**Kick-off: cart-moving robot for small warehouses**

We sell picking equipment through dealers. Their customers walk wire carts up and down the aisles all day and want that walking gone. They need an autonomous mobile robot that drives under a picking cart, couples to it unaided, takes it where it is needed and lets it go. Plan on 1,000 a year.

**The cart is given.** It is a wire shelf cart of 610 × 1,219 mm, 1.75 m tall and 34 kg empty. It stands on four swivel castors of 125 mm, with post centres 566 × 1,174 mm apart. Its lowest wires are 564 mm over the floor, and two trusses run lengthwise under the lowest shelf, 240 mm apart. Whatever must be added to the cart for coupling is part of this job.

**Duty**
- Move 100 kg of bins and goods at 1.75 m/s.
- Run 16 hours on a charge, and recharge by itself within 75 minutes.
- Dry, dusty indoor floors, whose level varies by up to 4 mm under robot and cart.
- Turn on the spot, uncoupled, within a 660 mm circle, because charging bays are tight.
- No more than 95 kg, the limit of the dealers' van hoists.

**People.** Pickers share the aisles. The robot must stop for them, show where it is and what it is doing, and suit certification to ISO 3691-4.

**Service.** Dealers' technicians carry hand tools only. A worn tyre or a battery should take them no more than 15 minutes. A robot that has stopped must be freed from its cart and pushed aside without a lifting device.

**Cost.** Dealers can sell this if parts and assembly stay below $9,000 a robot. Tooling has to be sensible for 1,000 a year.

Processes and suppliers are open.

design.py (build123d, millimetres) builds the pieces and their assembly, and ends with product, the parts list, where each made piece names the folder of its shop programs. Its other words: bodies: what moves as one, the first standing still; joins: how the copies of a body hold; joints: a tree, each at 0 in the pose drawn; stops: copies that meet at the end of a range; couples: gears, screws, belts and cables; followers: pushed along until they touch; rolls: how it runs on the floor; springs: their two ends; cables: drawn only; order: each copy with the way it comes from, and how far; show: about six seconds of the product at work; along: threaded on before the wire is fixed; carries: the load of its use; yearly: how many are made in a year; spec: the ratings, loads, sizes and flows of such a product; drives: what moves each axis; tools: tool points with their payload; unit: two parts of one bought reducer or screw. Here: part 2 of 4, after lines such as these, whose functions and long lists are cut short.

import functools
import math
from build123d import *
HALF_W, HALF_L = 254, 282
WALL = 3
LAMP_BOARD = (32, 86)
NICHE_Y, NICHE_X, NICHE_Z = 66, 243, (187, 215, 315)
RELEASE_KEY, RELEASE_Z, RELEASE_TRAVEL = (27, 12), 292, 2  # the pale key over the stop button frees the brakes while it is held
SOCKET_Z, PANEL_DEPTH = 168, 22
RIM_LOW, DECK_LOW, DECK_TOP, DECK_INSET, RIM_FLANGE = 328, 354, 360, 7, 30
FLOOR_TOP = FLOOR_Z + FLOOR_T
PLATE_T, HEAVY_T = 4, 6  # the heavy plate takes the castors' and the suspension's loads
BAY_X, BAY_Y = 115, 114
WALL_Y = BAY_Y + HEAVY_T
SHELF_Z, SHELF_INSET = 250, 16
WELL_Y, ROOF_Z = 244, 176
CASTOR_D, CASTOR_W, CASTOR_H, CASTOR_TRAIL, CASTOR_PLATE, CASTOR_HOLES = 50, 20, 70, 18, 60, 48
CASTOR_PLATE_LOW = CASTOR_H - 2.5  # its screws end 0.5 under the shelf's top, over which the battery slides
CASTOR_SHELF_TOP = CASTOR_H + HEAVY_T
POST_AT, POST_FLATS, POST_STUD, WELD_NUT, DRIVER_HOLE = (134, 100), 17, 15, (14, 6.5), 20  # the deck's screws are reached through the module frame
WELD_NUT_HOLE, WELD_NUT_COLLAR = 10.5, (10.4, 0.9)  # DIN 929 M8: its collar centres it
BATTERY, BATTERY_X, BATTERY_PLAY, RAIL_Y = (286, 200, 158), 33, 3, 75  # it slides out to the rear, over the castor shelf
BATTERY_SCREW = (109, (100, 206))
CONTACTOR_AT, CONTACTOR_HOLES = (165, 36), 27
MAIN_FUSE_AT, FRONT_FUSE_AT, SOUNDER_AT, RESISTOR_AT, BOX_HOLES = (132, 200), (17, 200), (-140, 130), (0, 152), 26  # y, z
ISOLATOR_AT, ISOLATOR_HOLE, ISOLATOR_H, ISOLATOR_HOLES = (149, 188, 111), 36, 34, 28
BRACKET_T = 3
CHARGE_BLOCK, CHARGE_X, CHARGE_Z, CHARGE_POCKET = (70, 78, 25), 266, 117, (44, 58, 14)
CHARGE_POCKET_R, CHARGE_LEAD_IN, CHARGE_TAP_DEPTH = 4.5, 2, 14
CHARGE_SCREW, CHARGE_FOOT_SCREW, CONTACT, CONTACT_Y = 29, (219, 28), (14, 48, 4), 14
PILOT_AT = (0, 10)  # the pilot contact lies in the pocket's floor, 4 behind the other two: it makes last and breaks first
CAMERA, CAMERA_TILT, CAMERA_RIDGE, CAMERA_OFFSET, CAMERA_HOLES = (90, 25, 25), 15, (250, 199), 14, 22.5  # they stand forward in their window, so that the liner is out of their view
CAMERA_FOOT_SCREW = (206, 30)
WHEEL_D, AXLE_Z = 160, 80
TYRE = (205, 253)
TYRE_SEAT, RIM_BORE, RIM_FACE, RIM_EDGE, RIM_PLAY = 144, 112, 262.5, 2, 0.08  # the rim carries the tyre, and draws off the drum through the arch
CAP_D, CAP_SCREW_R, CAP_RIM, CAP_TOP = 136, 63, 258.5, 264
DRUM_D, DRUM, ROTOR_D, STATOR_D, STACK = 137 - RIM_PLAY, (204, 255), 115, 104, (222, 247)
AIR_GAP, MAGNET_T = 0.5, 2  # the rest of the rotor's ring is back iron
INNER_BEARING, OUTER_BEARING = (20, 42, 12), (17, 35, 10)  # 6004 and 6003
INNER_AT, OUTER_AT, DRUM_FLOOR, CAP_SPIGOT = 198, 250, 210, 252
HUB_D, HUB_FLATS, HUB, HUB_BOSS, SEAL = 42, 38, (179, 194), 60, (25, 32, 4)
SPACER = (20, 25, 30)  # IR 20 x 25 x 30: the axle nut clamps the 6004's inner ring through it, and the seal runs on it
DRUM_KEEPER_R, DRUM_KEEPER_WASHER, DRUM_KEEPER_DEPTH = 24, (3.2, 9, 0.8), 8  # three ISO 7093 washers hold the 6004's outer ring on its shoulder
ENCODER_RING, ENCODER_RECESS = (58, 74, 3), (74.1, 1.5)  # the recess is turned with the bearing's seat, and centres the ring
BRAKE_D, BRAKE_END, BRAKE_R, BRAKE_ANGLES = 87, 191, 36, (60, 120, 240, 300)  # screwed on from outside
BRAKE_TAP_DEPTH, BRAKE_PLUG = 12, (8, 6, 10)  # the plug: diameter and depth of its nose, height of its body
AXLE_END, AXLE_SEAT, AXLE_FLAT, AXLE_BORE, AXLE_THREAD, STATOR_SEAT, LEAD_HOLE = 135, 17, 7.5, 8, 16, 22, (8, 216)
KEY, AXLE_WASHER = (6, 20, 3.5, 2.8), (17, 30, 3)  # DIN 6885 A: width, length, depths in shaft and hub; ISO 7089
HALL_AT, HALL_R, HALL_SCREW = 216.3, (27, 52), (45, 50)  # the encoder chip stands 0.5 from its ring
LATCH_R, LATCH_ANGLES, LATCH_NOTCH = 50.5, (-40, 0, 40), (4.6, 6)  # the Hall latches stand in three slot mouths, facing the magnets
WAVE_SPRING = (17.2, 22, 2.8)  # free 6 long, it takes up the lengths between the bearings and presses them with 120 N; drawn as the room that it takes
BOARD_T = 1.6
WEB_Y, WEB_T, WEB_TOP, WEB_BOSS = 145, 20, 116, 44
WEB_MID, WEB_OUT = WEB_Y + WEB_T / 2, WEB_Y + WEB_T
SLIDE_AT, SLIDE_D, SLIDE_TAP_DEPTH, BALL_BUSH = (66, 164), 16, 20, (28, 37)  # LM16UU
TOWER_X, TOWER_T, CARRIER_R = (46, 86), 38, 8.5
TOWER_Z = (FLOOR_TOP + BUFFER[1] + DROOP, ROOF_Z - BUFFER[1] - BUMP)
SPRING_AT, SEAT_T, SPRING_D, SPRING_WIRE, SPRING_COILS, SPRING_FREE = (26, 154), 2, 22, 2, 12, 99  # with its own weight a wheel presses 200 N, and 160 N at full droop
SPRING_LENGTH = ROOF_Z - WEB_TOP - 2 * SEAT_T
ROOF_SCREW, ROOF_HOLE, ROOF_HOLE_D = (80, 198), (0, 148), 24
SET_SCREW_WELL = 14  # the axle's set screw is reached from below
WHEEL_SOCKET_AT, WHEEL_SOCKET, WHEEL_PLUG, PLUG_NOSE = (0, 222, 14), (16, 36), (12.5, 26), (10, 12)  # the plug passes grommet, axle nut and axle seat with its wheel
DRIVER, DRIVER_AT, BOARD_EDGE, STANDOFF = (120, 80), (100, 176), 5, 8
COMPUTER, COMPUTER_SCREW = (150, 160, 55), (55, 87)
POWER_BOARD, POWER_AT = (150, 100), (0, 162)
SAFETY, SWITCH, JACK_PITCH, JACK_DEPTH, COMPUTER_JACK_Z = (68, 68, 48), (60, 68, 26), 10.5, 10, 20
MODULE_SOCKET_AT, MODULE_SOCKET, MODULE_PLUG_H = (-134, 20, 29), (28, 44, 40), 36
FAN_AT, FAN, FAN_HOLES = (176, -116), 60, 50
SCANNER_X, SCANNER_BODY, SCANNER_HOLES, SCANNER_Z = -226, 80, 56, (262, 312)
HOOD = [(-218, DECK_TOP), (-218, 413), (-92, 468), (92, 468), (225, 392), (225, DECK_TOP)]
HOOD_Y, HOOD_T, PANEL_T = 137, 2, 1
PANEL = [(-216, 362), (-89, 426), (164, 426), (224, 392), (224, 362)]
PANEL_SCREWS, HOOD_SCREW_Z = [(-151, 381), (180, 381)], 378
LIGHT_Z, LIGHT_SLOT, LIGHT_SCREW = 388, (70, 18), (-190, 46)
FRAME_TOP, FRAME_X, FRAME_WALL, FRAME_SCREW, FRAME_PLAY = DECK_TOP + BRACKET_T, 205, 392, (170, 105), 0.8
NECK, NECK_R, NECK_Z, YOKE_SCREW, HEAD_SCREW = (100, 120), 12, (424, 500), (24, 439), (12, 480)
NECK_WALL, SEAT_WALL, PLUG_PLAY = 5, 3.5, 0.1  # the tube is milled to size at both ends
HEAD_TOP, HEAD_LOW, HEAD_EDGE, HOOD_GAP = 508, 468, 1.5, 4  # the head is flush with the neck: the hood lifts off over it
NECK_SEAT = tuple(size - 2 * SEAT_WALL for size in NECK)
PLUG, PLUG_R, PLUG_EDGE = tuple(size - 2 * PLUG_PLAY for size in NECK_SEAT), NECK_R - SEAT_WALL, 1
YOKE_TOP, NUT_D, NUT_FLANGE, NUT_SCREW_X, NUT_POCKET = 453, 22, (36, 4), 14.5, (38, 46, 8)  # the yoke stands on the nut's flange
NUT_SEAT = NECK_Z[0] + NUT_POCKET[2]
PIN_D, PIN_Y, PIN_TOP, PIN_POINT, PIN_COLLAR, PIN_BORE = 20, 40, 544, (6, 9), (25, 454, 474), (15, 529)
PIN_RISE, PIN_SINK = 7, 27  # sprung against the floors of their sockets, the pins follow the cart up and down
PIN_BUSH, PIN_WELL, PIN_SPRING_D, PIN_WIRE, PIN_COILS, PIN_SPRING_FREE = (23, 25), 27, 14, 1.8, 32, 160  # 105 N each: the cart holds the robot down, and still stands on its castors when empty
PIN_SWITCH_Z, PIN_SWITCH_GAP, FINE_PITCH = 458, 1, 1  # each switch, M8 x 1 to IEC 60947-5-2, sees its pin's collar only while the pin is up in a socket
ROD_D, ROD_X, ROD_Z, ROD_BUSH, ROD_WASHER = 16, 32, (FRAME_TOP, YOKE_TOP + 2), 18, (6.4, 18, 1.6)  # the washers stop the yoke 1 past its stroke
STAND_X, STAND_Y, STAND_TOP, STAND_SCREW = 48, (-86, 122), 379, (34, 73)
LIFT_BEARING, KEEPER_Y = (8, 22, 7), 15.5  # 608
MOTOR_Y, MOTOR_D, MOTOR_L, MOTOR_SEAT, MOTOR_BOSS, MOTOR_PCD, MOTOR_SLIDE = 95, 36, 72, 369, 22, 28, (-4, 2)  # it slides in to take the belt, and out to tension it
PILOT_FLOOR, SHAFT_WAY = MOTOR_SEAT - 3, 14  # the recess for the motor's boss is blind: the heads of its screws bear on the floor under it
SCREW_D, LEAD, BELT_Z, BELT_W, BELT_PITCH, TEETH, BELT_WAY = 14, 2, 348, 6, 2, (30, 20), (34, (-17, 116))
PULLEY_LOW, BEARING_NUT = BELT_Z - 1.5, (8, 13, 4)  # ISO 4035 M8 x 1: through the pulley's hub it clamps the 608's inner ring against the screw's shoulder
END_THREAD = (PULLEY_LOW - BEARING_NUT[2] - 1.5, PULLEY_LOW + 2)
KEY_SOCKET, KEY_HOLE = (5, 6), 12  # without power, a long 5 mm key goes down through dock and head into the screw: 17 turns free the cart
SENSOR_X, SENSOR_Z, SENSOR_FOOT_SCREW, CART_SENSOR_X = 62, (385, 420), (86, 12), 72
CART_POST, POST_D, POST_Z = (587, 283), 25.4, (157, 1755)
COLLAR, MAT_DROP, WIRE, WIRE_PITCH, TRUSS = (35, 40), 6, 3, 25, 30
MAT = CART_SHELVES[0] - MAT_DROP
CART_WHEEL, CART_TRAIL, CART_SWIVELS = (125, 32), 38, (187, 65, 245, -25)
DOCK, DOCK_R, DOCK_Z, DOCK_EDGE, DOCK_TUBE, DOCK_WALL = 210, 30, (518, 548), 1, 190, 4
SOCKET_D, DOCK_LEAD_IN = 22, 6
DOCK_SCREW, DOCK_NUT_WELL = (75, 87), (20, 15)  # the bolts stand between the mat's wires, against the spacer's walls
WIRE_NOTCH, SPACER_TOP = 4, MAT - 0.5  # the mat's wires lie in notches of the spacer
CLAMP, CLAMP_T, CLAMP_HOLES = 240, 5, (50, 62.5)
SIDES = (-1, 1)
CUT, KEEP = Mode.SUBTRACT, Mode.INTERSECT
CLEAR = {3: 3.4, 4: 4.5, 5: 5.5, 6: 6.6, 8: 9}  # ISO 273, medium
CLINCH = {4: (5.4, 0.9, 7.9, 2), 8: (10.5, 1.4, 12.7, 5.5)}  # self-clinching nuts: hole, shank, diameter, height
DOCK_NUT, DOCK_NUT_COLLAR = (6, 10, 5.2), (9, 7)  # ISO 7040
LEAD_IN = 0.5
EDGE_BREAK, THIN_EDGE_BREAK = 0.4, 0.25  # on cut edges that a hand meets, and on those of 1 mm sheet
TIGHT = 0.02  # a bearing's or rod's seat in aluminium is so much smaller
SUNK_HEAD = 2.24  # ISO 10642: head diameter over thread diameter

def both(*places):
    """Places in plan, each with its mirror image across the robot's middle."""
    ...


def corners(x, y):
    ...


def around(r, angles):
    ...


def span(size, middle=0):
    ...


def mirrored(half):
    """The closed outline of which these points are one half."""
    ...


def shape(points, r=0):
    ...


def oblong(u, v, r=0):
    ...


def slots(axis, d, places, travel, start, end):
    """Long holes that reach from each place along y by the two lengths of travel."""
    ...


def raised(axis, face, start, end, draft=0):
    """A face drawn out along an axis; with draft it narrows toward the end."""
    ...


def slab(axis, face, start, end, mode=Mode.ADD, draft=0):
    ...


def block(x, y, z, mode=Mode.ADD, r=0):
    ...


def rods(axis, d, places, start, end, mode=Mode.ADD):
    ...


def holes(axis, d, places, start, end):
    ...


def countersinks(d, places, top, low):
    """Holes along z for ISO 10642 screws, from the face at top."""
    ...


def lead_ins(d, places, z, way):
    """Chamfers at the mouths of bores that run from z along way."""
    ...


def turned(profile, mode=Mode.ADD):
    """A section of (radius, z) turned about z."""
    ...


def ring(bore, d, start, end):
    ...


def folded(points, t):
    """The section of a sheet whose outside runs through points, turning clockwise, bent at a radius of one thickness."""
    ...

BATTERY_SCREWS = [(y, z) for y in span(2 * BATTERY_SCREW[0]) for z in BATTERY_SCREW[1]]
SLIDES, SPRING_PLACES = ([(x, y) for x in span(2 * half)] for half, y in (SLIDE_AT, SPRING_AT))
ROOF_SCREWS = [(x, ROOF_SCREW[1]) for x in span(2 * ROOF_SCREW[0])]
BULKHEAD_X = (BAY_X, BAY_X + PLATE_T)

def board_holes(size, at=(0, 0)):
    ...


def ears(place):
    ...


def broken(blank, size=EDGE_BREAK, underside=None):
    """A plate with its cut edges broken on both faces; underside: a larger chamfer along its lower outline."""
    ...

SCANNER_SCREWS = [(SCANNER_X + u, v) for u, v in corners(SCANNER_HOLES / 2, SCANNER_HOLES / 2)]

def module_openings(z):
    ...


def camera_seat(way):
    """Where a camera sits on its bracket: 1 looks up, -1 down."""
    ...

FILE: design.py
def make_camera_bracket():
    (x, z), lean = CAMERA_RIDGE, math.tan(math.radians(CAMERA_TILT))
    with BuildPart() as bracket:
        section = [(CAMERA_FOOT_SCREW[0] - 10, SHELF_Z), (x - (SHELF_Z - z) * lean, SHELF_Z), (x, z), (x - 30 * lean, z - 30)]
        slab("y", folded(section, BRACKET_T), *span(CAMERA[0]))
        holes("z", CLINCH[4][0], both(CAMERA_FOOT_SCREW), SHELF_Z - BRACKET_T, SHELF_Z)
        add([camera_seat(way) * Solid.make_cylinder(CLEAR[3] / 2, BRACKET_T, Plane((side * CAMERA_HOLES, 0, -BRACKET_T))) for way in SIDES for side in SIDES], mode=CUT)
    return bracket.part


CHARGE_BACK, CHARGE_FLOOR = CHARGE_X - CHARGE_BLOCK[2], CHARGE_X - CHARGE_POCKET[2]


def make_charge_bracket():
    x = (CHARGE_BACK - BRACKET_T, CHARGE_BACK)
    with BuildPart() as bracket:
        section = [(CHARGE_BACK, CHARGE_Z + 28), (CHARGE_BACK, CASTOR_SHELF_TOP), (CHARGE_FOOT_SCREW[0] - 10, CASTOR_SHELF_TOP)]
        slab("y", folded(section, BRACKET_T), *span(CHARGE_BLOCK[0] + 6))
        slab("x", oblong(span(44), span(36, CHARGE_Z), 4), *x, CUT)
        holes("x", CLEAR[4], [(side * CHARGE_SCREW, CHARGE_Z) for side in SIDES], *x)
        holes("z", CLEAR[4], both(CHARGE_FOOT_SCREW), CASTOR_SHELF_TOP, CASTOR_SHELF_TOP + BRACKET_T)
    return bracket.part


def make_charge_block():
    """Insulator of the charge contacts; the dock's plug enters its pocket along z."""
    wide, high, deep = CHARGE_BLOCK
    with BuildPart() as body:
        block(span(wide), span(high), (0, deep), r=3)
        block(span(CHARGE_POCKET[0]), span(CHARGE_POCKET[1]), (deep - CHARGE_POCKET[2], deep), CUT, CHARGE_POCKET_R)
        chamfer(body.faces().sort_by(Axis.Z)[-1].inner_wires()[0].edges(), CHARGE_LEAD_IN)
        holes("z", CLEAR[5], [(side * CONTACT_Y, 0) for side in SIDES], 0, deep)
        countersinks(4, [PILOT_AT], deep - CHARGE_POCKET[2], 0)
        holes("z", 4, [(side * CHARGE_SCREW, 0) for side in SIDES], 0, CHARGE_TAP_DEPTH)
    return body.part


def make_charge_contact():
    with BuildPart() as contact:
        block(span(CONTACT[0]), span(CONTACT[1]), (0, CONTACT[2]), r=2)
        countersinks(5, [(0, 0)], CONTACT[2], 0)
    return contact.part


# Hub motor, built along z from the robot's middle, with +x upward

WHEEL_SCREWS, CAP_SCREWS = around(CAP_SCREW_R, range(0, 360, 60)), around(CAP_SCREW_R, range(30, 360, 120))
DRUM_KEEPERS = around(DRUM_KEEPER_R, range(0, 360, 120))
BRAKE_SCREWS = around(BRAKE_R, BRAKE_ANGLES)
HALL_SCREWS = around(HALL_SCREW[0], (-HALL_SCREW[1], HALL_SCREW[1]))
AXLE_RELIEF, AXLE_RELIEF_D, HUB_FLATS_END = (WEB_Y + 0.5, WEB_Y + 4), 13.8, HUB[1] - 2
AXLE_STEPS = [(AXLE_THREAD, AXLE_RELIEF[1]), (AXLE_SEAT - 0.03, WEB_OUT + AXLE_WASHER[2] + 1), (INNER_BEARING[0], DRUM_FLOOR), (26, STACK[0]), (STATOR_SEAT, OUTER_AT - WAVE_SPRING[2]),
              (OUTER_BEARING[0] - 0.02, OUTER_AT + OUTER_BEARING[2])]
AXLE_FLAT_Z, KEY_FLOOR = (WEB_MID - 5, WEB_MID + 5), STATOR_SEAT / 2 - KEY[2]


def key_outline():
    with BuildSketch(mode=Mode.PRIVATE) as sketch, Locations((0, sum(STACK) / 2)):
        SlotOverall(KEY[1], KEY[0], rotation=90)
    return sketch.face()


def stepped(start, steps, edge=LEAD_IN):
    """The outline of a shaft from (diameter, end) steps, with a lead-in chamfer on every outer corner."""
    points = []
    for k, (d, end) in enumerate(steps):
        r, before, after = d / 2, steps[k - 1][0] if k else 0, steps[k + 1][0] if k + 1 < len(steps) else 0
        first, last = min(edge, (d - before) / 4), min(edge, (d - after) / 4)
        points += [(r - first, start), (r, start + first)] if first > 0 else [(r, start)]
        points += [(r, end - last), (r - last, end)] if last > 0 else [(r, end)]
        start = end
    return points


def make_axle():
    with BuildPart() as axle:
        turned([(0, AXLE_END), *stepped(AXLE_END, AXLE_STEPS), (0, AXLE_STEPS[-1][1])])
        turned([(r, AXLE_RELIEF[k]) for r, k in ((AXLE_RELIEF_D / 2, 0), (AXLE_SEAT, 0), (AXLE_SEAT, 1), (AXLE_RELIEF_D / 2, 1))], CUT)
        holes("z", AXLE_BORE, [(0, 0)], AXLE_END, LEAD_HOLE[1] + 5)
        holes("x", LEAD_HOLE[0], [(0, LEAD_HOLE[1])], 0, 14)
        block((-12, -AXLE_FLAT), span(20), AXLE_FLAT_Z, CUT)
        slab("x", key_outline(), KEY_FLOOR, STATOR_SEAT, CUT)
    return axle.part


def make_key():
    with BuildPart() as key:
        slab("x", key_outline(), KEY_FLOOR, KEY_FLOOR + KEY[0])
    return key.part


DRUM_SEAT_R, CAP_SEAT_R = ((size[1] - TIGHT) / 2 for size in (INNER_BEARING, OUTER_BEARING))
DRUM_OUTSIDE = stepped(HUB[0], [(HUB_D, HUB[1]), (HUB_BOSS, DRUM[0]), (DRUM_D, DRUM[1])])
RECESS_R, RECESS_TOP, HUB_BORE_R = ENCODER_RECESS[0] / 2, DRUM_FLOOR + ENCODER_RECESS[1], SPACER[1] / 2 + 1
DRUM_MOUTH = [(ROTOR_D / 2 + 0.5, DRUM[1]), (ROTOR_D / 2, DRUM[1] - 0.5), (ROTOR_D / 2, STACK[0]), (ROTOR_D / 2 - 2, STACK[0]), (ROTOR_D / 2 - 2, RECESS_TOP),
              (RECESS_R + 0.4, RECESS_TOP), (RECESS_R, RECESS_TOP - 0.4), (RECESS_R, DRUM_FLOOR),
              (DRUM_SEAT_R + 0.5, DRUM_FLOOR), (DRUM_SEAT_R, DRUM_FLOOR - 0.5), (DRUM_SEAT_R, INNER_AT), (17, INNER_AT), (17, INNER_AT - 1), (HUB_BORE_R, INNER_AT - 1)]
DRUM_SEAL_SEAT = [(SEAL[1] / 2 + 0.5, HUB[0]), (SEAL[1] / 2, HUB[0] + 0.5), (SEAL[1] / 2, HUB[0] + SEAL[2]), (HUB_BORE_R, HUB[0] + SEAL[2])]
WHEEL_TAP_DEPTH, CAP_TAP_DEPTH = 12, 9


def make_drum():
    with BuildPart() as drum:
        turned([*DRUM_OUTSIDE, *DRUM_MOUTH, *reversed(DRUM_SEAL_SEAT)])
        for side in SIDES:  # flats that drive the brake's disc
            block(span(HUB_D), (side * HUB_FLATS / 2, side * HUB_D), (HUB[0], HUB_FLATS_END), CUT)
        holes("z", 4, WHEEL_SCREWS, DRUM[1] - WHEEL_TAP_DEPTH, DRUM[1])
        holes("z", 3, CAP_SCREWS, DRUM[1] - CAP_TAP_DEPTH, DRUM[1])
        holes("z", 3, DRUM_KEEPERS, DRUM_FLOOR - DRUM_KEEPER_DEPTH, DRUM_FLOOR)
    return drum.part


SPIGOT_R, CAP_BOSS_R = ROTOR_D / 2 - 0.06, RIM_BORE / 2 - 0.3
CAP_BACK = [(21.5, OUTER_AT), (22, OUTER_AT + 0.5), (22, CAP_SPIGOT), (SPIGOT_R - 0.5, CAP_SPIGOT), (SPIGOT_R, CAP_SPIGOT + 0.5), (SPIGOT_R, DRUM[1]), (CAP_D / 2, DRUM[1]), (CAP_D / 2, CAP_RIM - 0.5)]
CAP_FACE = [(CAP_D / 2 - 0.5, CAP_RIM), (CAP_BOSS_R, CAP_RIM), (CAP_BOSS_R, RIM_FACE - EDGE_BREAK), (CAP_BOSS_R - EDGE_BREAK, RIM_FACE),
            (48, CAP_TOP - 1), (15.5, CAP_TOP - 1), (14.5, CAP_TOP), (0, CAP_TOP)]
CAP_SHOULDER = OUTER_AT + OUTER_BEARING[2]
CAP_SEAT = [(CAP_SEAT_R + 0.5, OUTER_AT), (CAP_SEAT_R, OUTER_AT + 0.5), (CAP_SEAT_R, CAP_SHOULDER), (14, CAP_SHOULDER), (14, CAP_SHOULDER + 0.8), (0, CAP_SHOULDER + 0.8)]


def make_wheel_cap():
    with BuildPart() as cap:
        turned([*CAP_BACK, *CAP_FACE, *reversed(CAP_SEAT)])
        countersinks(3, CAP_SCREWS, CAP_RIM, DRUM[1])
        holes("z", CLEAR[4], WHEEL_SCREWS, DRUM[1], CAP_RIM)
    return cap.part


RIM_SEAT_R = (DRUM_D + RIM_PLAY) / 2
RIM_OUTSIDE = [(TYRE_SEAT / 2 - LEAD_IN, TYRE[0]), (TYRE_SEAT / 2, TYRE[0] + LEAD_IN), (TYRE_SEAT / 2, RIM_FACE - RIM_EDGE), (TYRE_SEAT / 2 - RIM_EDGE, RIM_FACE)]
RIM_INSIDE = [(RIM_SEAT_R + 1, TYRE[0]), (RIM_SEAT_R, TYRE[0] + 1), (RIM_SEAT_R, CAP_RIM), (RIM_BORE / 2 + LEAD_IN, CAP_RIM), (RIM_BORE / 2, CAP_RIM + LEAD_IN)]
RIM_MOUTH = [(RIM_BORE / 2 + EDGE_BREAK, RIM_FACE), (RIM_BORE / 2, RIM_FACE - EDGE_BREAK)]


def make_wheel_rim():
    with BuildPart() as rim:
        turned([*RIM_OUTSIDE, *RIM_MOUTH, *reversed(RIM_INSIDE)])
        countersinks(4, WHEEL_SCREWS, RIM_FACE, CAP_RIM)
    return rim.part


def make_encoder_ring():
    bore, d, high = ENCODER_RING
    with BuildPart() as magnet:
        ring(bore, d, DRUM_FLOOR, DRUM_FLOOR + high)
        chamfer(magnet.edges().filter_by(GeomType.CIRCLE).group_by(SortBy.RADIUS)[-1].sort_by(Axis.Z)[0], 0.4)
    return magnet.part


def make_tyre():
    with BuildPart() as tyre:
        ring(TYRE_SEAT, WHEEL_D, *TYRE)
        fillet(tyre.edges().filter_by(GeomType.CIRCLE).group_by(SortBy.RADIUS)[-1], 5)
    return tyre.part


def make_stator():
    """27 wound teeth on an aluminium spider, with two posts for the sensor board."""
    low, high = STACK
    with BuildPart() as stator:
        ring(STATOR_SEAT - 0.04, 36, low, high)
        ring(30, 60, low + 9, high - 9)
        block((0, STATOR_SEAT / 2 + KEY[3]), span(KEY[0]), STACK, CUT)
        ring(58, 70, low, high)
        with BuildSketch(Plane.XY.offset(low)):
            with PolarLocations(43, 27, 180 / 27):
                Rectangle(18, 5)
            with PolarLocations(STATOR_D / 2 - 1, 27, 180 / 27):
                Rectangle(2, 10)
            Circle(STATOR_D / 2, mode=KEEP)
        extrude(amount=high - low)
        add([Rot(0, 0, angle) * raised("z", oblong((LATCH_R - 2, STATOR_D), span(LATCH_NOTCH[0])), low, low + LATCH_NOTCH[1]) for angle in LATCH_ANGLES], mode=CUT)
        rods("z", 7, HALL_SCREWS, HALL_AT, low + 3)
        holes("z", 3, HALL_SCREWS, HALL_AT, low + 2)
    return stator.part


def make_windings():
    with BuildPart() as coils:
        ring(72, 98, STACK[0] - 3.5, STACK[1] + 3.5)
        fillet(coils.edges().filter_by(GeomType.CIRCLE), 2.5)
        add(make_stator(), mode=CUT)
        holes("z", 7, HALL_SCREWS, HALL_AT, STACK[0] + 3)
    return coils.part


def make_magnet_ring():
    """Steel back iron lined with 30 magnets."""
    with BuildPart() as rotor:
        ring(STATOR_D + 2 * AIR_GAP, ROTOR_D - 0.05, *STACK)  # room for the adhesive
        with Locations((0, 0, sum(STACK) / 2)), PolarLocations(STATOR_D / 2 + AIR_GAP, 30):
            Box(2 * MAGNET_T, 1, STACK[1] - STACK[0], mode=CUT)
    return rotor.part


BRAKE_DISC, BRAKE_PLUG_AT = (HUB[0] + 3, HUB[0] + 9), WEB_OUT + 8


def make_brake_body():
    with BuildPart() as body:
        ring(HUB_D + 3, BRAKE_D, WEB_OUT, BRAKE_END)
        holes("z", 63, [(0, 0)], BRAKE_DISC[0] - 0.2, BRAKE_DISC[1] + 0.2)
        holes("z", CLEAR[4], BRAKE_SCREWS, WEB_OUT, BRAKE_END)
        holes("x", BRAKE_PLUG[0], [(0, BRAKE_PLUG_AT)], BRAKE_D / 2 - BRAKE_PLUG[1] - 1, BRAKE_D / 2)
    return body.part


def make_brake_plug():
    d, deep, high = BRAKE_PLUG
    with BuildPart() as plug:
        rods("x", d + TIGHT, [(0, BRAKE_PLUG_AT)], BRAKE_D / 2 - deep, BRAKE_D / 2)
        slab("x", oblong(span(d + 3), span(d + 6, BRAKE_PLUG_AT), 3), BRAKE_D / 2, BRAKE_D / 2 + high)
    return plug.part


def make_brake_disc():
    with BuildPart() as disc:
        with BuildSketch(Plane.XY.offset(BRAKE_DISC[0])):
            Circle(HUB_D / 2 + 0.05)
            Rectangle(2 * HUB_D, HUB_FLATS + 0.1, mode=KEEP)
        bore = extrude(amount=BRAKE_DISC[1] - BRAKE_DISC[0], mode=Mode.PRIVATE)
        rods("z", 61, [(0, 0)], *BRAKE_DISC)
        add(bore, mode=CUT)
    return disc.part


def make_hall_board():
    (inner, outer), half = HALL_R, HALL_SCREW[1] + 12
    with BuildPart() as board:
        ring(2 * inner, 2 * outer, 0, BOARD_T)
        slab("z", shape([(0, 0), *around(2 * outer, (-half, 0, half))]), 0, BOARD_T, KEEP)
        holes("z", 3.2, HALL_SCREWS, 0, BOARD_T)
    return board.part


# Suspension

def carrier_outline():
    (inner, outer), (low, high) = TOWER_X, TOWER_Z
    half = [(20, AXLE_Z - WEB_BOSS), (inner - 8, AXLE_Z - WEB_BOSS + 14), (inner - 8, low), (outer, low), (outer, high), (inner, high), (inner, WEB_TOP)]
    with BuildSketch(mode=Mode.PRIVATE) as sketch:
        add(shape(mirrored(half)))
        fillet(sketch.vertices().filter_by(lambda corner: (round(abs(corner.X)), round(corner.Y)) in (half[2], half[6])), CARRIER_R)
    return sketch.face()


def make_wheel_carrier():
    """A web that takes axle and brake, between two towers for the ball bushes."""
    y = (WEB_Y, WEB_OUT)
    with BuildPart() as carrier:
        slab("y", carrier_outline(), WEB_Y, WEB_Y + TOWER_T)
        block(span(2 * TOWER_X[0]), (WEB_OUT, WEB_Y + TOWER_T), (0, ROOF_Z), CUT)
        holes("z", BALL_BUSH[0], SLIDES, *TOWER_Z)
        holes("y", AXLE_SEAT, [(0, AXLE_Z)], *y)
        holes("y", 4, [(v, AXLE_Z + u) for u, v in BRAKE_SCREWS], WEB_OUT - BRAKE_TAP_DEPTH, WEB_OUT)
        holes("z", 8, [(0, WEB_MID)], AXLE_Z - WEB_BOSS, AXLE_Z)
        holes("z", CLEAR[8], [(0, WEB_MID)], AXLE_Z - WEB_BOSS, AXLE_Z - WEB_BOSS + SET_SCREW_WELL)
        holes("z", 6, SPRING_PLACES, WEB_TOP - 11, WEB_TOP)
    return carrier.part


def make_slide_rod():
    with BuildPart() as rod:
        rods("z", SLIDE_D, [(0, 0)], FLOOR_TOP, ROOF_Z)
        chamfer(rod.edges().filter_by(GeomType.CIRCLE), 0.8)
        holes("z", 8, [(0, 0)], FLOOR_TOP, FLOOR_TOP + SLIDE_TAP_DEPTH)
        holes("z", 8, [(0, 0)], ROOF_Z - SLIDE_TAP_DEPTH, ROOF_Z)
    return rod.part


def make_spring_bracket():
    """Holds the springs and the rods' upper ends, and roofs the wheel well. The rods' screws are tightened with the carrier in place."""
    z = (ROOF_Z, ROOF_Z + PLATE_T)
    with BuildPart() as bracket:
        slab("x", folded([(WELL_Y, ROOF_Z), (WALL_Y, ROOF_Z), (WALL_Y, ROOF_SCREW[1] + 11)], PLATE_T), *span(2 * BAY_X - 4))
        holes("y", CLEAR[6], ROOF_SCREWS, WALL_Y, WALL_Y + PLATE_T)
        holes("z", CLEAR[8], SLIDES, *z)
        holes("z", 6, SPRING_PLACES, *z)
        holes("z", ROOF_HOLE_D, [ROOF_HOLE], *z)
        holes("z", 4, ears(WHEEL_SOCKET_AT), *z)
    return bracket.part


SEAT_STEPS = [(SPRING_D, SEAT_T), (SPRING_D - 2 * SPRING_WIRE - 0.5, SEAT_T + 4)]


def make_spring_seat():
    with BuildPart() as seat:
        turned([(CLEAR[6] / 2, 0), (SPRING_D / 2, 0), *stepped(0, SEAT_STEPS, 0.4)[2:], (CLEAR[6] / 2, SEAT_STEPS[-1][1])])
    return seat.part


def tube(bore, d, length):
    """A plain ring on z = 0: a bush, a washer, a seal, or the room that a coil spring takes."""
    with BuildPart() as part:
        ring(bore, d, 0, length)
    return part.part


def make_suspension_spring():
    return tube(SPRING_D - 2 * SPRING_WIRE, SPRING_D, SPRING_LENGTH)


# Docking module

NECK_SCREWS = [(x, z) for half, z in (YOKE_SCREW, HEAD_SCREW) for x in span(2 * half)]
MOTOR_SCREWS = [(u, MOTOR_Y + v) for u, v in around(MOTOR_PCD / 2, (45, 135, 225, 315))]
RODS, PINS = [(x, 0) for x in span(2 * ROD_X)], both((0, PIN_Y))
SOCKET_PLACES = around(PIN_Y, (0, 90, 180, 270))
PIN_SPRING_Z, NECK_TAP_DEPTH, HEAD_RELIEF = (NECK_Z[0] + 2, PIN_BORE[1]), 8, HEAD_TOP - 4
HEAD_TAP_DEPTH = 6.5  # these holes end short of the pins' wells
PIN_STOPS = (PIN_COLLAR[1] - PIN_SINK, PIN_COLLAR[2] + PIN_RISE)
NUT_SCREWS = [(x, 0) for x in span(2 * NUT_SCREW_X)]
HOOD_INSIDE = HOOD_Y - HOOD_T
FRAME_Y, FRAME_END = HOOD_INSIDE - FRAME_PLAY, HOOD[-1][0] - HOOD_T - FRAME_PLAY


def make_module_frame():
    bend = 2 * BRACKET_T
    z = (DECK_TOP, FRAME_TOP)
    with BuildPart() as frame:
        slab("x", folded([(FRAME_Y, FRAME_WALL), (FRAME_Y, DECK_TOP), (-FRAME_Y, DECK_TOP), (-FRAME_Y, FRAME_WALL)], BRACKET_T), PANEL_SCREWS[0][0] - 15, PANEL_SCREWS[1][0] + 15)
        block((-FRAME_X, FRAME_END - bend), span(2 * (FRAME_Y - bend)), z)
        slab("y", folded([(FRAME_END, HOOD_SCREW_Z + 7), (FRAME_END, DECK_TOP), (FRAME_X, DECK_TOP)], BRACKET_T), -30, 30)
        module_openings(z)
        holes("z", DRIVER_HOLE, corners(*POST_AT), *z)
        holes("z", CLEAR[8], corners(*STAND_SCREW), *z)
        holes("z", CLEAR[5], corners(*FRAME_SCREW), *z)
        holes("z", CLEAR[4], both(LIGHT_SCREW, SENSOR_FOOT_SCREW), *z)
        holes("y", CLINCH[4][0], PANEL_SCREWS, -FRAME_Y, FRAME_Y)
        holes("x", CLINCH[4][0], [(0, HOOD_SCREW_Z)], FRAME_END - BRACKET_T, FRAME_END)
    return frame.part


def make_hood():
    with BuildPart() as hood:
        slab("y", folded(HOOD, HOOD_T), -HOOD_INSIDE, HOOD_INSIDE)
        block(span(NECK[0] + 2 * HOOD_GAP), span(NECK[1] + 2 * HOOD_GAP), NECK_Z, CUT, NECK_R + HOOD_GAP)
        holes("z", 10, [(CART_SENSOR_X, 0)], *NECK_Z)
        slab("x", oblong(span(LIGHT_SLOT[0]), span(LIGHT_SLOT[1], LIGHT_Z), LIGHT_SLOT[1] / 2 - 0.5), HOOD[0][0], HOOD[0][0] + HOOD_T, CUT)
        holes("x", CLEAR[4], [(0, HOOD_SCREW_Z)], FRAME_END, HOOD[-1][0])
    return hood.part


def hood_side_blank():
    y = span(HOOD_T)
    with BuildPart() as side:
        slab("y", shape(HOOD), *y)
        fillet(side.edges().filter_by(Axis.Y).filter_by_position(Axis.Z, DECK_TOP + 1, HEAD_TOP), 2 * HOOD_T)
        slab("y", oblong(span(200, 20), (FRAME_WALL + 2, 418), 6), *y, CUT)  # service opening to the lift
        holes("y", CLEAR[4], PANEL_SCREWS, *y)
    return side.part


def make_hood_side():
    return broken(hood_side_blank())


def service_cover_blank():
    with BuildPart() as cover:
        slab("y", shape(PANEL, 1), *span(PANEL_T))
        holes("y", CLEAR[4], PANEL_SCREWS, *span(PANEL_T))
    return cover.part


def make_service_cover():
    return broken(service_cover_blank(), THIN_EDGE_BREAK)


def make_lift_stand():
    """The belt runs under it, below an opening of frame and deck."""
    z = (FRAME_TOP, STAND_TOP)
    with BuildPart() as stand:
        block(span(2 * STAND_X), STAND_Y, z, r=6)
        holes("z", ROD_D - 2 * TIGHT, RODS, *z)
        holes("z", LIFT_BEARING[1] - TIGHT, [(0, 0)], STAND_TOP - LIFT_BEARING[2], STAND_TOP)
        holes("z", 17, [(0, 0)], *z)
        slots("z", MOTOR_D + 1, [(0, MOTOR_Y)], MOTOR_SLIDE, MOTOR_SEAT, STAND_TOP)
        slots("z", MOTOR_BOSS + 0.1, [(0, MOTOR_Y)], MOTOR_SLIDE, PILOT_FLOOR, MOTOR_SEAT)
        slots("z", SHAFT_WAY, [(0, MOTOR_Y)], MOTOR_SLIDE, *z)
        slots("z", CLEAR[3], MOTOR_SCREWS, MOTOR_SLIDE, *z)
        holes("z", CLEAR[8], corners(*STAND_SCREW), *z)
        holes("z", 4, both((0, KEEPER_Y)), *z)
        lead_ins(ROD_D - 2 * TIGHT, RODS, STAND_TOP, -1)
        lead_ins(LIFT_BEARING[1] - TIGHT, [(0, 0)], STAND_TOP, -1)
    return stand.part

def neck_taps(half, z, depth):
    for side in SIDES:
        holes("y", 4, [(x, z) for x in span(2 * half)], side * PLUG[1] / 2, side * (PLUG[1] / 2 - depth))


def make_yoke():
    z = (NECK_Z[0], YOKE_TOP)
    with BuildPart() as yoke:
        block(span(PLUG[0]), span(PLUG[1]), z, r=PLUG_R)
        chamfer(yoke.edges().group_by(Axis.Z)[-1], PLUG_EDGE)
        block(span(NUT_POCKET[0]), span(NUT_POCKET[1]), (NECK_Z[0], NUT_SEAT), CUT, 8)
        holes("z", ROD_BUSH, RODS, *z)
        holes("z", NUT_D + 0.1, [(0, 0)], *z)
        holes("z", 3, NUT_SCREWS, NUT_SEAT, NUT_SEAT + NECK_TAP_DEPTH)
        holes("z", PIN_WELL, PINS, PIN_STOPS[0], YOKE_TOP)
        holes("z", PIN_BORE[0], PINS, PIN_SPRING_Z[0], YOKE_TOP)
        lead_ins(ROD_BUSH, RODS, YOKE_TOP, -1)
        lead_ins(ROD_BUSH, RODS, NECK_Z[0], 1)
        neck_taps(*YOKE_SCREW, NECK_TAP_DEPTH)
    return yoke.part


def make_neck():
    with BuildPart() as neck:
        block(span(NECK[0]), span(NECK[1]), NECK_Z, r=NECK_R)
        block(span(NECK[0] - 2 * NECK_WALL), span(NECK[1] - 2 * NECK_WALL), NECK_Z, CUT, NECK_R - NECK_WALL)
        for z in ((NECK_Z[0], YOKE_TOP), (HEAD_LOW - 1, NECK_Z[1])):
            block(span(NECK_SEAT[0]), span(NECK_SEAT[1]), z, CUT, PLUG_R)
        holes("y", CLEAR[4], NECK_SCREWS, *span(NECK[1]))
        holes("x", 8, [(y, PIN_SWITCH_Z) for _, y in PINS], -NECK[0] / 2, 0)
    return neck.part


def make_head():
    with BuildPart() as head:
        block(span(NECK[0]), span(NECK[1]), (NECK_Z[1], HEAD_TOP), r=NECK_R)
        chamfer(head.edges().group_by(Axis.Z)[-1], HEAD_EDGE)
        block(span(PLUG[0]), span(PLUG[1]), (HEAD_LOW, NECK_Z[1]), r=PLUG_R)
        chamfer(head.edges().group_by(Axis.Z)[0], PLUG_EDGE)
        holes("z", PIN_BUSH[0], PINS, HEAD_LOW, HEAD_TOP)
        holes("z", PIN_WELL, PINS, HEAD_LOW, PIN_STOPS[1])
        holes("z", ROD_D + 4, [*RODS, (0, 0)], HEAD_LOW, HEAD_RELIEF)  # the rods and the screw stand in here when it is down
        lead_ins(PIN_BUSH[0], PINS, HEAD_TOP, -1)
        holes("z", KEY_HOLE, [(0, 0)], HEAD_RELIEF, HEAD_TOP)
        neck_taps(*HEAD_SCREW, HEAD_TAP_DEPTH)
    return head.part


def pin_outside(stock=0):
    d, low, high = PIN_COLLAR
    r = PIN_D / 2 - 0.03 + stock
    return [(d / 2 - 0.5, low), (d / 2, low + 0.5), (d / 2, high), (r + 0.7, high), (r, high + 0.7), (r, PIN_TOP - PIN_POINT[1]), (PIN_POINT[0] / 2 + stock, PIN_TOP)]


def make_docking_pin():
    with BuildPart() as pin:
        turned([(PIN_BORE[0] / 2, PIN_COLLAR[1]), *pin_outside(), (0, PIN_TOP), (0, PIN_BORE[1]), (PIN_BORE[0] / 2, PIN_BORE[1])])
    return pin.part


def make_pin_spring():
    return tube(PIN_SPRING_D - 2 * PIN_WIRE, PIN_SPRING_D, PIN_SPRING_Z[1] - PIN_SPRING_Z[0])


CART_SENSOR_Z = 448


def make_sensor_bracket():
    x = (SENSOR_X, SENSOR_X + BRACKET_T)
    with BuildPart() as bracket:
        slab("y", folded([(SENSOR_FOOT_SCREW[0] + 9, FRAME_TOP), (SENSOR_X, FRAME_TOP), (SENSOR_X, CART_SENSOR_Z + 12)], BRACKET_T), -20, 20)
        holes("z", CLEAR[4], both(SENSOR_FOOT_SCREW), FRAME_TOP, FRAME_TOP + BRACKET_T)
        holes("x", 8.5, [(0, z) for z in SENSOR_Z], *x)
        holes("x", 3, [(y, CART_SENSOR_Z) for y in span(24)], *x)
    return bracket.part


def make_guide_rod():
    with BuildPart() as rod:
        rods("z", ROD_D, [(0, 0)], *ROD_Z)
        chamfer(rod.edges().filter_by(GeomType.CIRCLE), 0.8)
        holes("z", 6, [(0, 0)], ROD_Z[1] - 12, ROD_Z[1])
    return rod.part


def make_lead_screw():
    """The thread's core is larger than the shoulder that stands on the bearing."""
    steps = [(LIFT_BEARING[0], STAND_TOP), (11, STAND_TOP + 3), (SCREW_D, YOKE_TOP + 1)]
    with BuildPart() as screw:
        turned([(0, END_THREAD[0]), *stepped(END_THREAD[0], steps, 0.3), (0, steps[-1][1])])
        block(span(8), (-5, -3.5), (END_THREAD[1], FRAME_TOP), CUT)
        slab("z", hexagon(KEY_SOCKET[0]), steps[-1][1] - KEY_SOCKET[1], steps[-1][1], CUT)
    return screw.part


def make_lead_nut():
    flange = (NUT_SEAT - NUT_FLANGE[1], NUT_SEAT)
    with BuildPart() as nut:
        ring(SCREW_D + 0.1, NUT_D, NUT_SEAT, NUT_SEAT + 20)
        ring(SCREW_D + 0.1, NUT_FLANGE[0], *flange)
        holes("z", CLEAR[3], NUT_SCREWS, *flange)
    return nut.part


def make_lift_motor():
    with BuildPart() as motor:
        turned([(0, 7), (4.1, 7), (4.1, -2.5), (MOTOR_BOSS / 2, -2.5), (MOTOR_BOSS / 2, 0), *stepped(0, [(MOTOR_D, 24), (MOTOR_D - 1, MOTOR_L - 10), (MOTOR_D - 4, MOTOR_L)]), (0, MOTOR_L)])
        holes("z", 3, [(x, y - MOTOR_Y) for x, y in MOTOR_SCREWS], 0, 7)
    return motor.part


def make_lift_motor_shaft():
    with BuildPart() as shaft:
        rods("z", 8, [(0, 0)], -20, 7)
        block(span(8), (3, 5), (-20, -5), CUT)
    return shaft.part


def pulley_r(teeth):
    return teeth * BELT_PITCH / 2 / math.pi - 0.25


SET_SCREW_Z = BELT_Z + BELT_W + 3.5


def pulley(teeth, hub, top, side):
    r, low, high = pulley_r(teeth), BELT_Z - 0.5, BELT_Z + BELT_W + 0.5
    with BuildPart() as wheel:
        ring(8, 2 * r, low, high)
        holes("z", 1.1, around(r, [360 * k / teeth for k in range(teeth)]), low, high)
        ring(8, 2 * r + 4, PULLEY_LOW, low)
        ring(8, hub, high, SET_SCREW_Z + 3)
        ring(8, 11.5, high, top)
        holes("y", 3, [(0, SET_SCREW_Z)], 0, side * hub)
    return wheel.part


def make_belt():
    def loop(out):
        (a, b), lean = (pulley_r(teeth) + out for teeth in TEETH), (pulley_r(TEETH[0]) - pulley_r(TEETH[1])) / MOTOR_Y
        wide = math.sqrt(1 - lean**2)
        p, q = (a * wide, a * lean), (b * wide, MOTOR_Y + b * lean)
        return Face(Wire([Edge.make_line(p, q), Edge.make_three_point_arc(q, (0, MOTOR_Y + b), (-q[0], q[1])), Edge.make_line((-q[0], q[1]), (-p[0], p[1])), Edge.make_three_point_arc((-p[0], p[1]), (0, -a), p)]))

    with BuildPart() as belt:
        slab("z", loop(0.8), BELT_Z, BELT_Z + BELT_W)
        slab("z", loop(0), BELT_Z, BELT_Z + BELT_W, CUT)
    return belt.part


# The cart's dock

DOCK_SCREWS = corners(*DOCK_SCREW)
MAT_WIRES = [(k + 0.5) * WIRE_PITCH for k in range(-22, 22)]
WIRE_NOTCHES = [x for x in MAT_WIRES if abs(x) < DOCK_TUBE / 2]


def make_socket_plate():
    low, high = DOCK_Z
    with BuildPart() as plate:
        block(span(DOCK), span(DOCK), DOCK_Z, r=DOCK_R)
        chamfer(plate.edges().group_by(Axis.Z)[0], DOCK_EDGE)
        holes("z", SOCKET_D, SOCKET_PLACES, low, PIN_TOP)
        chamfer([edge for mouth in plate.faces().sort_by(Axis.Z)[0].inner_wires() for edge in mouth.edges()], DOCK_LEAD_IN)
        holes("z", CLEAR[6], DOCK_SCREWS, low, high)
        holes("z", KEY_HOLE, [(0, 0)], low, high)
        holes("z", DOCK_NUT_WELL[0], DOCK_SCREWS, low, low + DOCK_NUT_WELL[1])
    return plate.part


def make_dock_spacer():
    z = (DOCK_Z[1], SPACER_TOP)
    with BuildPart() as spacer:
        block(span(DOCK_TUBE), span(DOCK_TUBE), z, r=3 * DOCK_WALL)
        block(span(DOCK_TUBE - 2 * DOCK_WALL), span(DOCK_TUBE - 2 * DOCK_WALL), z, CUT, 2 * DOCK_WALL)
        for x in WIRE_NOTCHES:
            block(span(WIRE_NOTCH, x), span(DOCK_TUBE), (MAT - WIRE, SPACER_TOP), CUT)
    return spacer.part


def make_clamp_plate():
    z, half = (MAT, MAT + CLAMP_T), CLAMP / 2
    with BuildPart() as plate:
        side = [(half, -half), (half, -45), (half - 22, -22), (half - 22, 22), (half, 45)]
        slab("z", shape([tuple(Vector(p).rotate(Axis.Z, turn))[:2] for turn in (0, 90, 180, 270) for p in side], 14), *z)
        holes("z", CLAMP_HOLES[0], around(CLAMP_HOLES[1], (0, 90, 180, 270)), *z)
        holes("z", KEY_HOLE, [(0, 0)], *z)
        countersinks(6, DOCK_SCREWS, z[1], z[0])
    return plate.part


# Circuit boards, bare


def board(size, mounted=True):
    with BuildPart() as plate:
        block(span(size[0]), span(size[1]), (0, BOARD_T), r=3)
        if mounted:
            holes("z", 3.2, board_holes(size), 0, BOARD_T)
    return plate.part


def make_power_board():
    return board(POWER_BOARD)


def make_motor_driver():
    return board(DRIVER)


def make_lamp_board():
    return board(LAMP_BOARD, False)


# Bought units, to their outside sizes

EAR_T = 3


def add_ears(places, d=4):
    """Mounting lugs on z = 0, each reaching in to the middle."""
    for x, y in places:
        slab("z", oblong(span(14, x), (0, y + math.copysign(6, y)), 3), 0, EAR_T)
    holes("z", CLEAR[d], places, 0, EAR_T)


def housing(size, half, jacks=0):
    """A case with a lug at each side, and a row of sockets in its top."""
    with BuildPart() as case:
        block(span(size[0]), span(size[1]), (0, size[2]), r=3)
        add_ears(both((0, half)))
        for k in range(jacks):
            block(span(12), span(9, (k - (jacks - 1) / 2) * JACK_PITCH), (size[2] - JACK_DEPTH, size[2]), CUT)
    return case.part


def make_computer():
    long, wide, high = COMPUTER
    with BuildPart() as case:
        block(span(long), span(wide), (0, high), r=4)
        add([raised("z", oblong(span(long), span(6, y)), high - 14, high) for y in range(-70, 71, 10)], mode=CUT)  # cooling fins
        add([raised("x", oblong(span(14, y), span(11, COMPUTER_JACK_Z)), end * long / 2, end * (long / 2 - JACK_DEPTH)) for y in range(-50, 51, 20) for end in SIDES], mode=CUT)
        add_ears(corners(*COMPUTER_SCREW))
    return case.part


BATTERY_BACK, TERMINAL_Y, TERMINAL_Z = BATTERY_X + BATTERY[0] / 2, 60, 200


def make_battery():
    """Handle, terminals and four lugs are at its rear."""
    long, wide, high = BATTERY
    lugs = (BULKHEAD_X[1], BULKHEAD_X[1] + EAR_T)
    with BuildPart() as pack:
        slab("x", oblong(span(wide), (CASTOR_SHELF_TOP, CASTOR_SHELF_TOP + high), 6), *span(long, BATTERY_X))
        chamfer(pack.edges().group_by(Axis.X)[0], 3)
        block((BATTERY_BACK - 10, BATTERY_BACK + 42), span(124), span(14, 150), r=8)
        block((BATTERY_BACK, BATTERY_BACK + 30), span(100), span(14, 150), CUT)
        rods("x", 16, [(side * TERMINAL_Y, TERMINAL_Z) for side in SIDES], BATTERY_BACK, BATTERY_BACK + 10)
        for z in BATTERY_SCREW[1]:
            slab("x", oblong(span(2 * BATTERY_SCREW[0] + 12), span(14, z), 3), *lugs)
        holes("x", CLEAR[5], BATTERY_SCREWS, *lugs)
    return pack.part


CONTACTOR_H, STUD_Y = 62, 11


def make_contactor():
    with BuildPart() as can:
        rods("z", 42, [(0, 0)], 0, CONTACTOR_H - 10)
        rods("z", 8, both((0, STUD_Y)), CONTACTOR_H - 10, CONTACTOR_H)
        block(span(36), span(2), (CONTACTOR_H - 10, CONTACTOR_H))
        add_ears(both((0, CONTACTOR_HOLES)))
    return can.part


def make_isolator():
    with BuildPart() as switch:
        block(span(40), span(40), (0, ISOLATOR_H - 10), r=6)
        rods("z", 8, both((0, STUD_Y)), ISOLATOR_H - 10, ISOLATOR_H)
        rods("z", ISOLATOR_HOLE - 2, [(0, 0)], -16, 0)
        block(span(8), span(32), (-32, -16), r=3)
        add_ears(both((0, ISOLATOR_HOLES)))
    return switch.part


def make_module_socket():
    with BuildPart() as socket:
        add(housing(MODULE_SOCKET, MODULE_SOCKET_AT[2]))
        block(span(MODULE_SOCKET[0] - 8), span(MODULE_SOCKET[1] - 8), (MODULE_SOCKET[2] - JACK_DEPTH, MODULE_SOCKET[2]), CUT, 2)
        block(span(MODULE_SOCKET[0]), span(8), (MODULE_SOCKET[2] - JACK_DEPTH, MODULE_SOCKET[2] - 4), CUT)  # windows for the latches
    return socket.part


def make_module_plug():
    long, wide, high = MODULE_SOCKET
    with BuildPart() as plug:
        block(span(long), span(wide), (high, high + MODULE_PLUG_H), r=3)
        block(span(long - 8.2), span(wide - 8.2), (high - JACK_DEPTH + 1, high), r=2)
        for side in SIDES:  # latches
            slab("y", shape([(side * (long / 2 - 4.2), high - 8), (side * (long / 2 - 3.5), high - 4), (side * (long / 2 - 4.2), high - 4)]), *span(6))
    return plug.part


SOCKET_AXIS = WHEEL_SOCKET[0] / 2 + 1


def make_wheel_socket():
    d, long = WHEEL_SOCKET
    with BuildPart() as socket:
        rods("x", d, [(0, SOCKET_AXIS)], *span(long))
        add_ears(both((0, WHEEL_SOCKET_AT[2])))
        holes("x", PLUG_NOSE[0], [(0, SOCKET_AXIS)], long / 2 - PLUG_NOSE[1] - 1, long / 2)
    return socket.part


def make_wheel_plug():
    mouth = WHEEL_SOCKET[1] / 2
    with BuildPart() as plug:
        rods("x", WHEEL_PLUG[0], [(0, SOCKET_AXIS)], mouth, mouth + WHEEL_PLUG[1])
        rods("x", PLUG_NOSE[0] + TIGHT, [(0, SOCKET_AXIS)], mouth - PLUG_NOSE[1], mouth)
    return plug.part


def make_sounder():
    with BuildPart() as horn:
        rods("z", 40, [(0, 0)], 0, 30)
        holes("z", 10, [(0, 0)], 22, 30)
        add_ears(both((0, BOX_HOLES)))
    return horn.part


def make_fan():
    with BuildPart() as fan:
        block(span(FAN), span(FAN), (0, 15), r=4)
        holes("z", FAN - 3, [(0, 0)], 0, 15)
        rods("z", 26, [(0, 0)], 0, 14)
        with Locations((0, 0, 7.5)), PolarLocations(20.5, 7):
            Box(17, 14, 1, rotation=(40, 0, 0))
        holes("z", CLEAR[4], corners(FAN_HOLES / 2, FAN_HOLES / 2), 0, 15)
    return fan.part


def make_scanner():
    """Hangs head down under the deck."""
    with BuildPart() as scanner:
        block(span(SCANNER_BODY, SCANNER_X), span(SCANNER_BODY), (SCANNER_Z[1], DECK_LOW), r=16)
        chamfer(scanner.edges().group_by(Axis.Z)[0], 4)
        add(Solid.make_cone(29, 32, SCANNER_Z[1] - SCANNER_Z[0], Plane((SCANNER_X, 0, SCANNER_Z[0]))))
        holes("z", 4, SCANNER_SCREWS, DECK_LOW - 9, DECK_LOW)
    return scanner.part


def make_camera():
    wide, high, deep = CAMERA
    with BuildPart() as camera:
        block(span(wide), span(high), (0, deep), r=high / 2 - 0.5)
        holes("z", 9, [(x, 0) for x in (-32, -17, 4, 32)], deep - 1, deep)
        holes("z", 3, [(x, 0) for x in span(2 * CAMERA_HOLES)], 0, 5)
    return camera.part


STOP_COLLAR, STOP_RISE = 11, 37


def make_stop_body():
    with BuildPart() as body:
        turned([(0, -44), (11, -44), (11, 0), (14.75, 0), (14.75, STOP_COLLAR), (9.15, STOP_COLLAR), (9.15, STOP_COLLAR - 6), (0, STOP_COLLAR - 6)])
    return body.part


def make_stop_head():
    with BuildPart() as head:
        rods("z", 36, [(0, 0)], STOP_RISE - 17, STOP_RISE)
        fillet(head.edges().group_by(Axis.Z)[-1], 7)
        rods("z", 18, [(0, 0)], STOP_COLLAR - 1, STOP_RISE - 17)
        holes("z", 9, [(0, 0)], STOP_RISE - 0.6, STOP_RISE)
    return head.part


SILL = math.degrees(math.atan2(HALF_L - WALL - NICHE_X, NICHE_Z[1] - NICHE_Z[0]))


def make_keypad():
    """Membrane panel: power key, three status lamps and the battery gauge."""
    with BuildPart() as pad:
        block(span(2 * NICHE_Y - 12), span(34), (0, 1), r=2)
        rods("z", 13, [(x, 0) for x in (-48, -20, -2, 16)], 1, 1.6)
        block((28, 54), span(11), (1, 1.6), r=2)
    return pad.part


def panel_socket(wide, high):
    with BuildPart() as socket:
        block(span(wide - 0.2), span(high - 0.2), (-PANEL_DEPTH, 0), r=1)
        block(span(wide + 3), span(high + 3), (0, 1), r=1.5)
        for side in SIDES:  # snap barbs
            slab("y", shape([(side * (wide / 2 - 0.2), -WALL - 4), (side * (wide / 2 + 0.4), -WALL), (side * (wide / 2 - 0.2), -WALL)]), *span(4))
        block(span(wide - 4), span(high - 4), (-10, 1), CUT)
    return socket.part


def make_release_key():
    with BuildPart() as key:
        block(span(RELEASE_KEY[0] - 4.2), span(RELEASE_KEY[1] - 4.2), (RELEASE_TRAVEL - 10, RELEASE_TRAVEL + 1), r=1)
    return key.part


def make_floor_light():
    front = HOOD[0][0] + HOOD_T + 0.5 - LIGHT_SCREW[0]
    with BuildPart() as lamp:
        block((front + 12, 16), span(LIGHT_SLOT[0] + 6), (0, 38), r=3)
        slab("x", oblong(span(LIGHT_SLOT[0] + 2), span(LIGHT_SLOT[1] + 4, LIGHT_Z - FRAME_TOP), 9), front, front + 12)
        add_ears(both((0, LIGHT_SCREW[1])))
    return lamp.part


STROKE_SWITCH, PIN_SWITCH = (13, 22), (NECK[0] / 2 - PIN_COLLAR[0] / 2 - PIN_SWITCH_GAP, 9)


def proximity_switch(nose, tail):
    """An M8 barrel, with a nut between its nose and its tail."""
    with BuildPart() as sensor:
        rods("z", 8, [(0, 0)], -nose, tail)
        slab("z", hexagon(13), 0, 4)
    return sensor.part


def make_cart_sensor():
    with BuildPart() as sensor:
        block(span(30), span(24), (0, 14), r=2)
        holes("z", CLEAR[3], [(x, 0) for x in span(24)], 0, 14)
    return sensor.part


def hexagon(flats):
    return shape(around(flats / math.sqrt(3), range(0, 360, 60)))


def standoff(d, flats, length, stud):
    with BuildPart() as post:
        slab("z", hexagon(flats), 0, length)
        rods("z", d, [(0, 0)], -stud, 0)
        holes("z", d, [(0, 0)], length - 2 * d, length)
    return post.part


def nut(d, flats, high):
    with BuildPart() as part:
        slab("z", hexagon(flats), 0, high)
        holes("z", d, [(0, 0)], 0, high)
    return part.part


def make_weld_nut():
    with BuildPart() as part:
        add(nut(8, *WELD_NUT))
        ring(8, WELD_NUT_COLLAR[0], -WELD_NUT_COLLAR[1], 0)
    return part.part


def make_dock_nut():
    with BuildPart() as part:
        add(nut(*DOCK_NUT))
        ring(DOCK_NUT[0], DOCK_NUT_COLLAR[0], DOCK_NUT[2], DOCK_NUT_COLLAR[1])
    return part.part


def clinch_nut(d):
    hole, shank, body, high = CLINCH[d]
    with BuildPart() as part:
        ring(d, body, 0, high)
        ring(d, hole, -shank, 0)
    return part.part


def grommet(d, panel):
    """Lines a round hole in a plate that lies on z = 0."""
    with BuildPart() as part:
        r = d / 2
        turned([(r - 3, -3), (r - 0.5, -3), (r + 1.2, 0), (r, 0), (r, panel), (r + 3.5, panel), (r + 3.5, panel + 2.2), (r - 3, panel + 2.2)])
    return part.part


def make_key_grommet():
    """Its slit membrane keeps dirt off the lead screw, and lets the key through."""
    r = KEY_HOLE / 2
    with BuildPart() as part:
        turned([(r - 2, HEAD_RELIEF - 2), (r - 0.5, HEAD_RELIEF - 2), (r + 1, HEAD_RELIEF), (r, HEAD_RELIEF), (r, HEAD_TOP), (r + 2, HEAD_TOP), (r + 2, HEAD_TOP + 1), (0, HEAD_TOP + 1), (0, HEAD_TOP), (r - 2, HEAD_TOP)])
        for size in ((0.2, 2 * r - 5), (2 * r - 5, 0.2)):
            block(span(size[0]), span(size[1]), (HEAD_TOP, HEAD_TOP + 1), CUT)
    return part.part


def edge_guard(wide, z):
    """A rubber channel laid round a cable way of a bulkhead."""
    outline = lambda grow: oblong(span(wide + 2 * grow), (z[0] - grow, z[1] + grow), 10 + grow)
    with BuildPart() as part:
        slab("x", outline(0), BAY_X, BAY_X + PLATE_T)
        for face, way in ((BAY_X, -1), (BAY_X + PLATE_T, 1)):
            slab("x", outline(4), face, face + way)
        slab("x", outline(-1.5), BAY_X - 1, BAY_X + PLATE_T + 1, CUT)
    return part.part


def screw(kind, d, length):
    """ISO 4762, 7380, 10642 or 4026, with its hexagon socket."""
    r, tip = d / 2, [(0, -length), (0.38 * d, -length), (d / 2, 0.12 * d - length)]
    cap, button = {3: 2.75, 4: 3.5, 5: 4.25, 6: 5, 8: 6.5}[d], 0.95 * d
    head = {"ISO4762": [(r, 0), (cap, 0), (cap, 0.9 * d), (0.9 * cap, d)],
            "ISO7380": [(r, 0), (button, 0), (button, 0.08 * d), (0.9 * button, 0.22 * d), (0.68 * button, 0.42 * d), (0.41 * button, 0.55 * d)],
            "ISO10642": [(r, r - SUNK_HEAD * r), (SUNK_HEAD * r, 0)],
            "ISO4026": [(r, 0)]}[kind]
    top = head[-1][1]
    with BuildPart() as part:
        turned([*tip, *head, (0, top)])
        slab("z", hexagon({"ISO4762": 0.8, "ISO4026": 0.5}.get(kind, 0.6) * d), top - 0.4 * d, top, CUT)
    return part.part


def inner_ring(size):
    bore, d, wide = size
    return tube(bore, bore + 0.32 * (d - bore), wide)


def outer_ring(size):
    bore, d, wide = size
    return tube(bore + 0.32 * (d - bore) + 0.1, d, wide)


def flanged_bush(bore, d, length):
    with BuildPart() as bush:
        turned([(bore / 2, 1), (d / 2 + 3, 1), (d / 2 + 3, 0), (d / 2, 0), (d / 2, 1.8 - length), (d / 2 - 0.4, 1 - length), (bore / 2, 1 - length)])
    return bush.part


# Castors: the swivel is z, the floor z = 0, and the wheel trails at +x


def castor_fork(d, wide, trail, top, race):
    inner, t = wide / 2 + 2.5, 2
    with BuildPart() as fork:
        cheek = shape([(-race / 2, top), (-race / 2, top - 8), (trail - 7, d / 2 - 9), (trail + 9, d / 2 - 9), (trail + 9, d / 2 + 6), (race / 2, top)], 3)
        for side in SIDES:
            slab("y", cheek, side * inner, side * (inner + t))
        rods("z", race + 2, [(0, 0)], top - 4, top + 3)
        holes("z", 10.2, [(0, 0)], top - 4, top + 3)
        rods("y", d / 16 + 3, [(trail, d / 2)], -inner - 5, inner + 5)
        if d == CART_WHEEL[0]:  # brake pedal
            slab("y", shape([(race / 2 - 6, top + 1), (race / 2 + 30, top + 8), (race / 2 + 48, top - 2), (race / 2 + 46, top - 5), (race / 2 + 29, top + 4), (race / 2 - 6, top - 3)]), *span(wide))
    return fork.part


def castor_wheel(d, wide, trail):
    r, half, bore = d / 2, wide / 2, d / 32 + 1.6
    with BuildPart() as wheel:
        side = [(bore, half + 2.3), (0.22 * r, half + 2.3), (0.26 * r, half - 4), (0.68 * r, half - 4), (0.74 * r, half), (r - 0.16 * wide, half), (r, 0.5 * half)]
        revolve(Plane.XY.move(Pos(trail, 0, r)) * shape([*side, *((u, -v) for u, v in reversed(side))]), Axis((trail, 0, r), (0, 1, 0)))
    return wheel.part


def add_king_pin(top, race):
    """The upper race and the riveted pin, over a fork whose crown is at top."""
    turned([(0, top - 6), (8, top - 6), (8, top - 4.1), (5, top - 4.1), (5, top + 3.1), (race / 2, top + 3.1), (0.42 * race, top + 8), (0, top + 8)])


CASTOR_CROWN, CART_CROWN = CASTOR_H - 10, POST_Z[0] - 14


def make_castor_plate():
    z = (CASTOR_PLATE_LOW, CASTOR_H)
    with BuildPart() as plate:
        block(span(CASTOR_PLATE), span(CASTOR_PLATE), z, r=5)
        holes("z", 6.2, corners(CASTOR_HOLES / 2, CASTOR_HOLES / 2), *z)
        add_king_pin(CASTOR_CROWN, 40)
    return plate.part


def make_castor_stem():
    with BuildPart() as stem:
        add_king_pin(CART_CROWN, 56)
        rods("z", 34, [(0, 0)], CART_CROWN + 8, POST_Z[0])
        rods("z", POST_D - 3, [(0, 0)], POST_Z[0], POST_Z[0] + 45)
    return stem.part
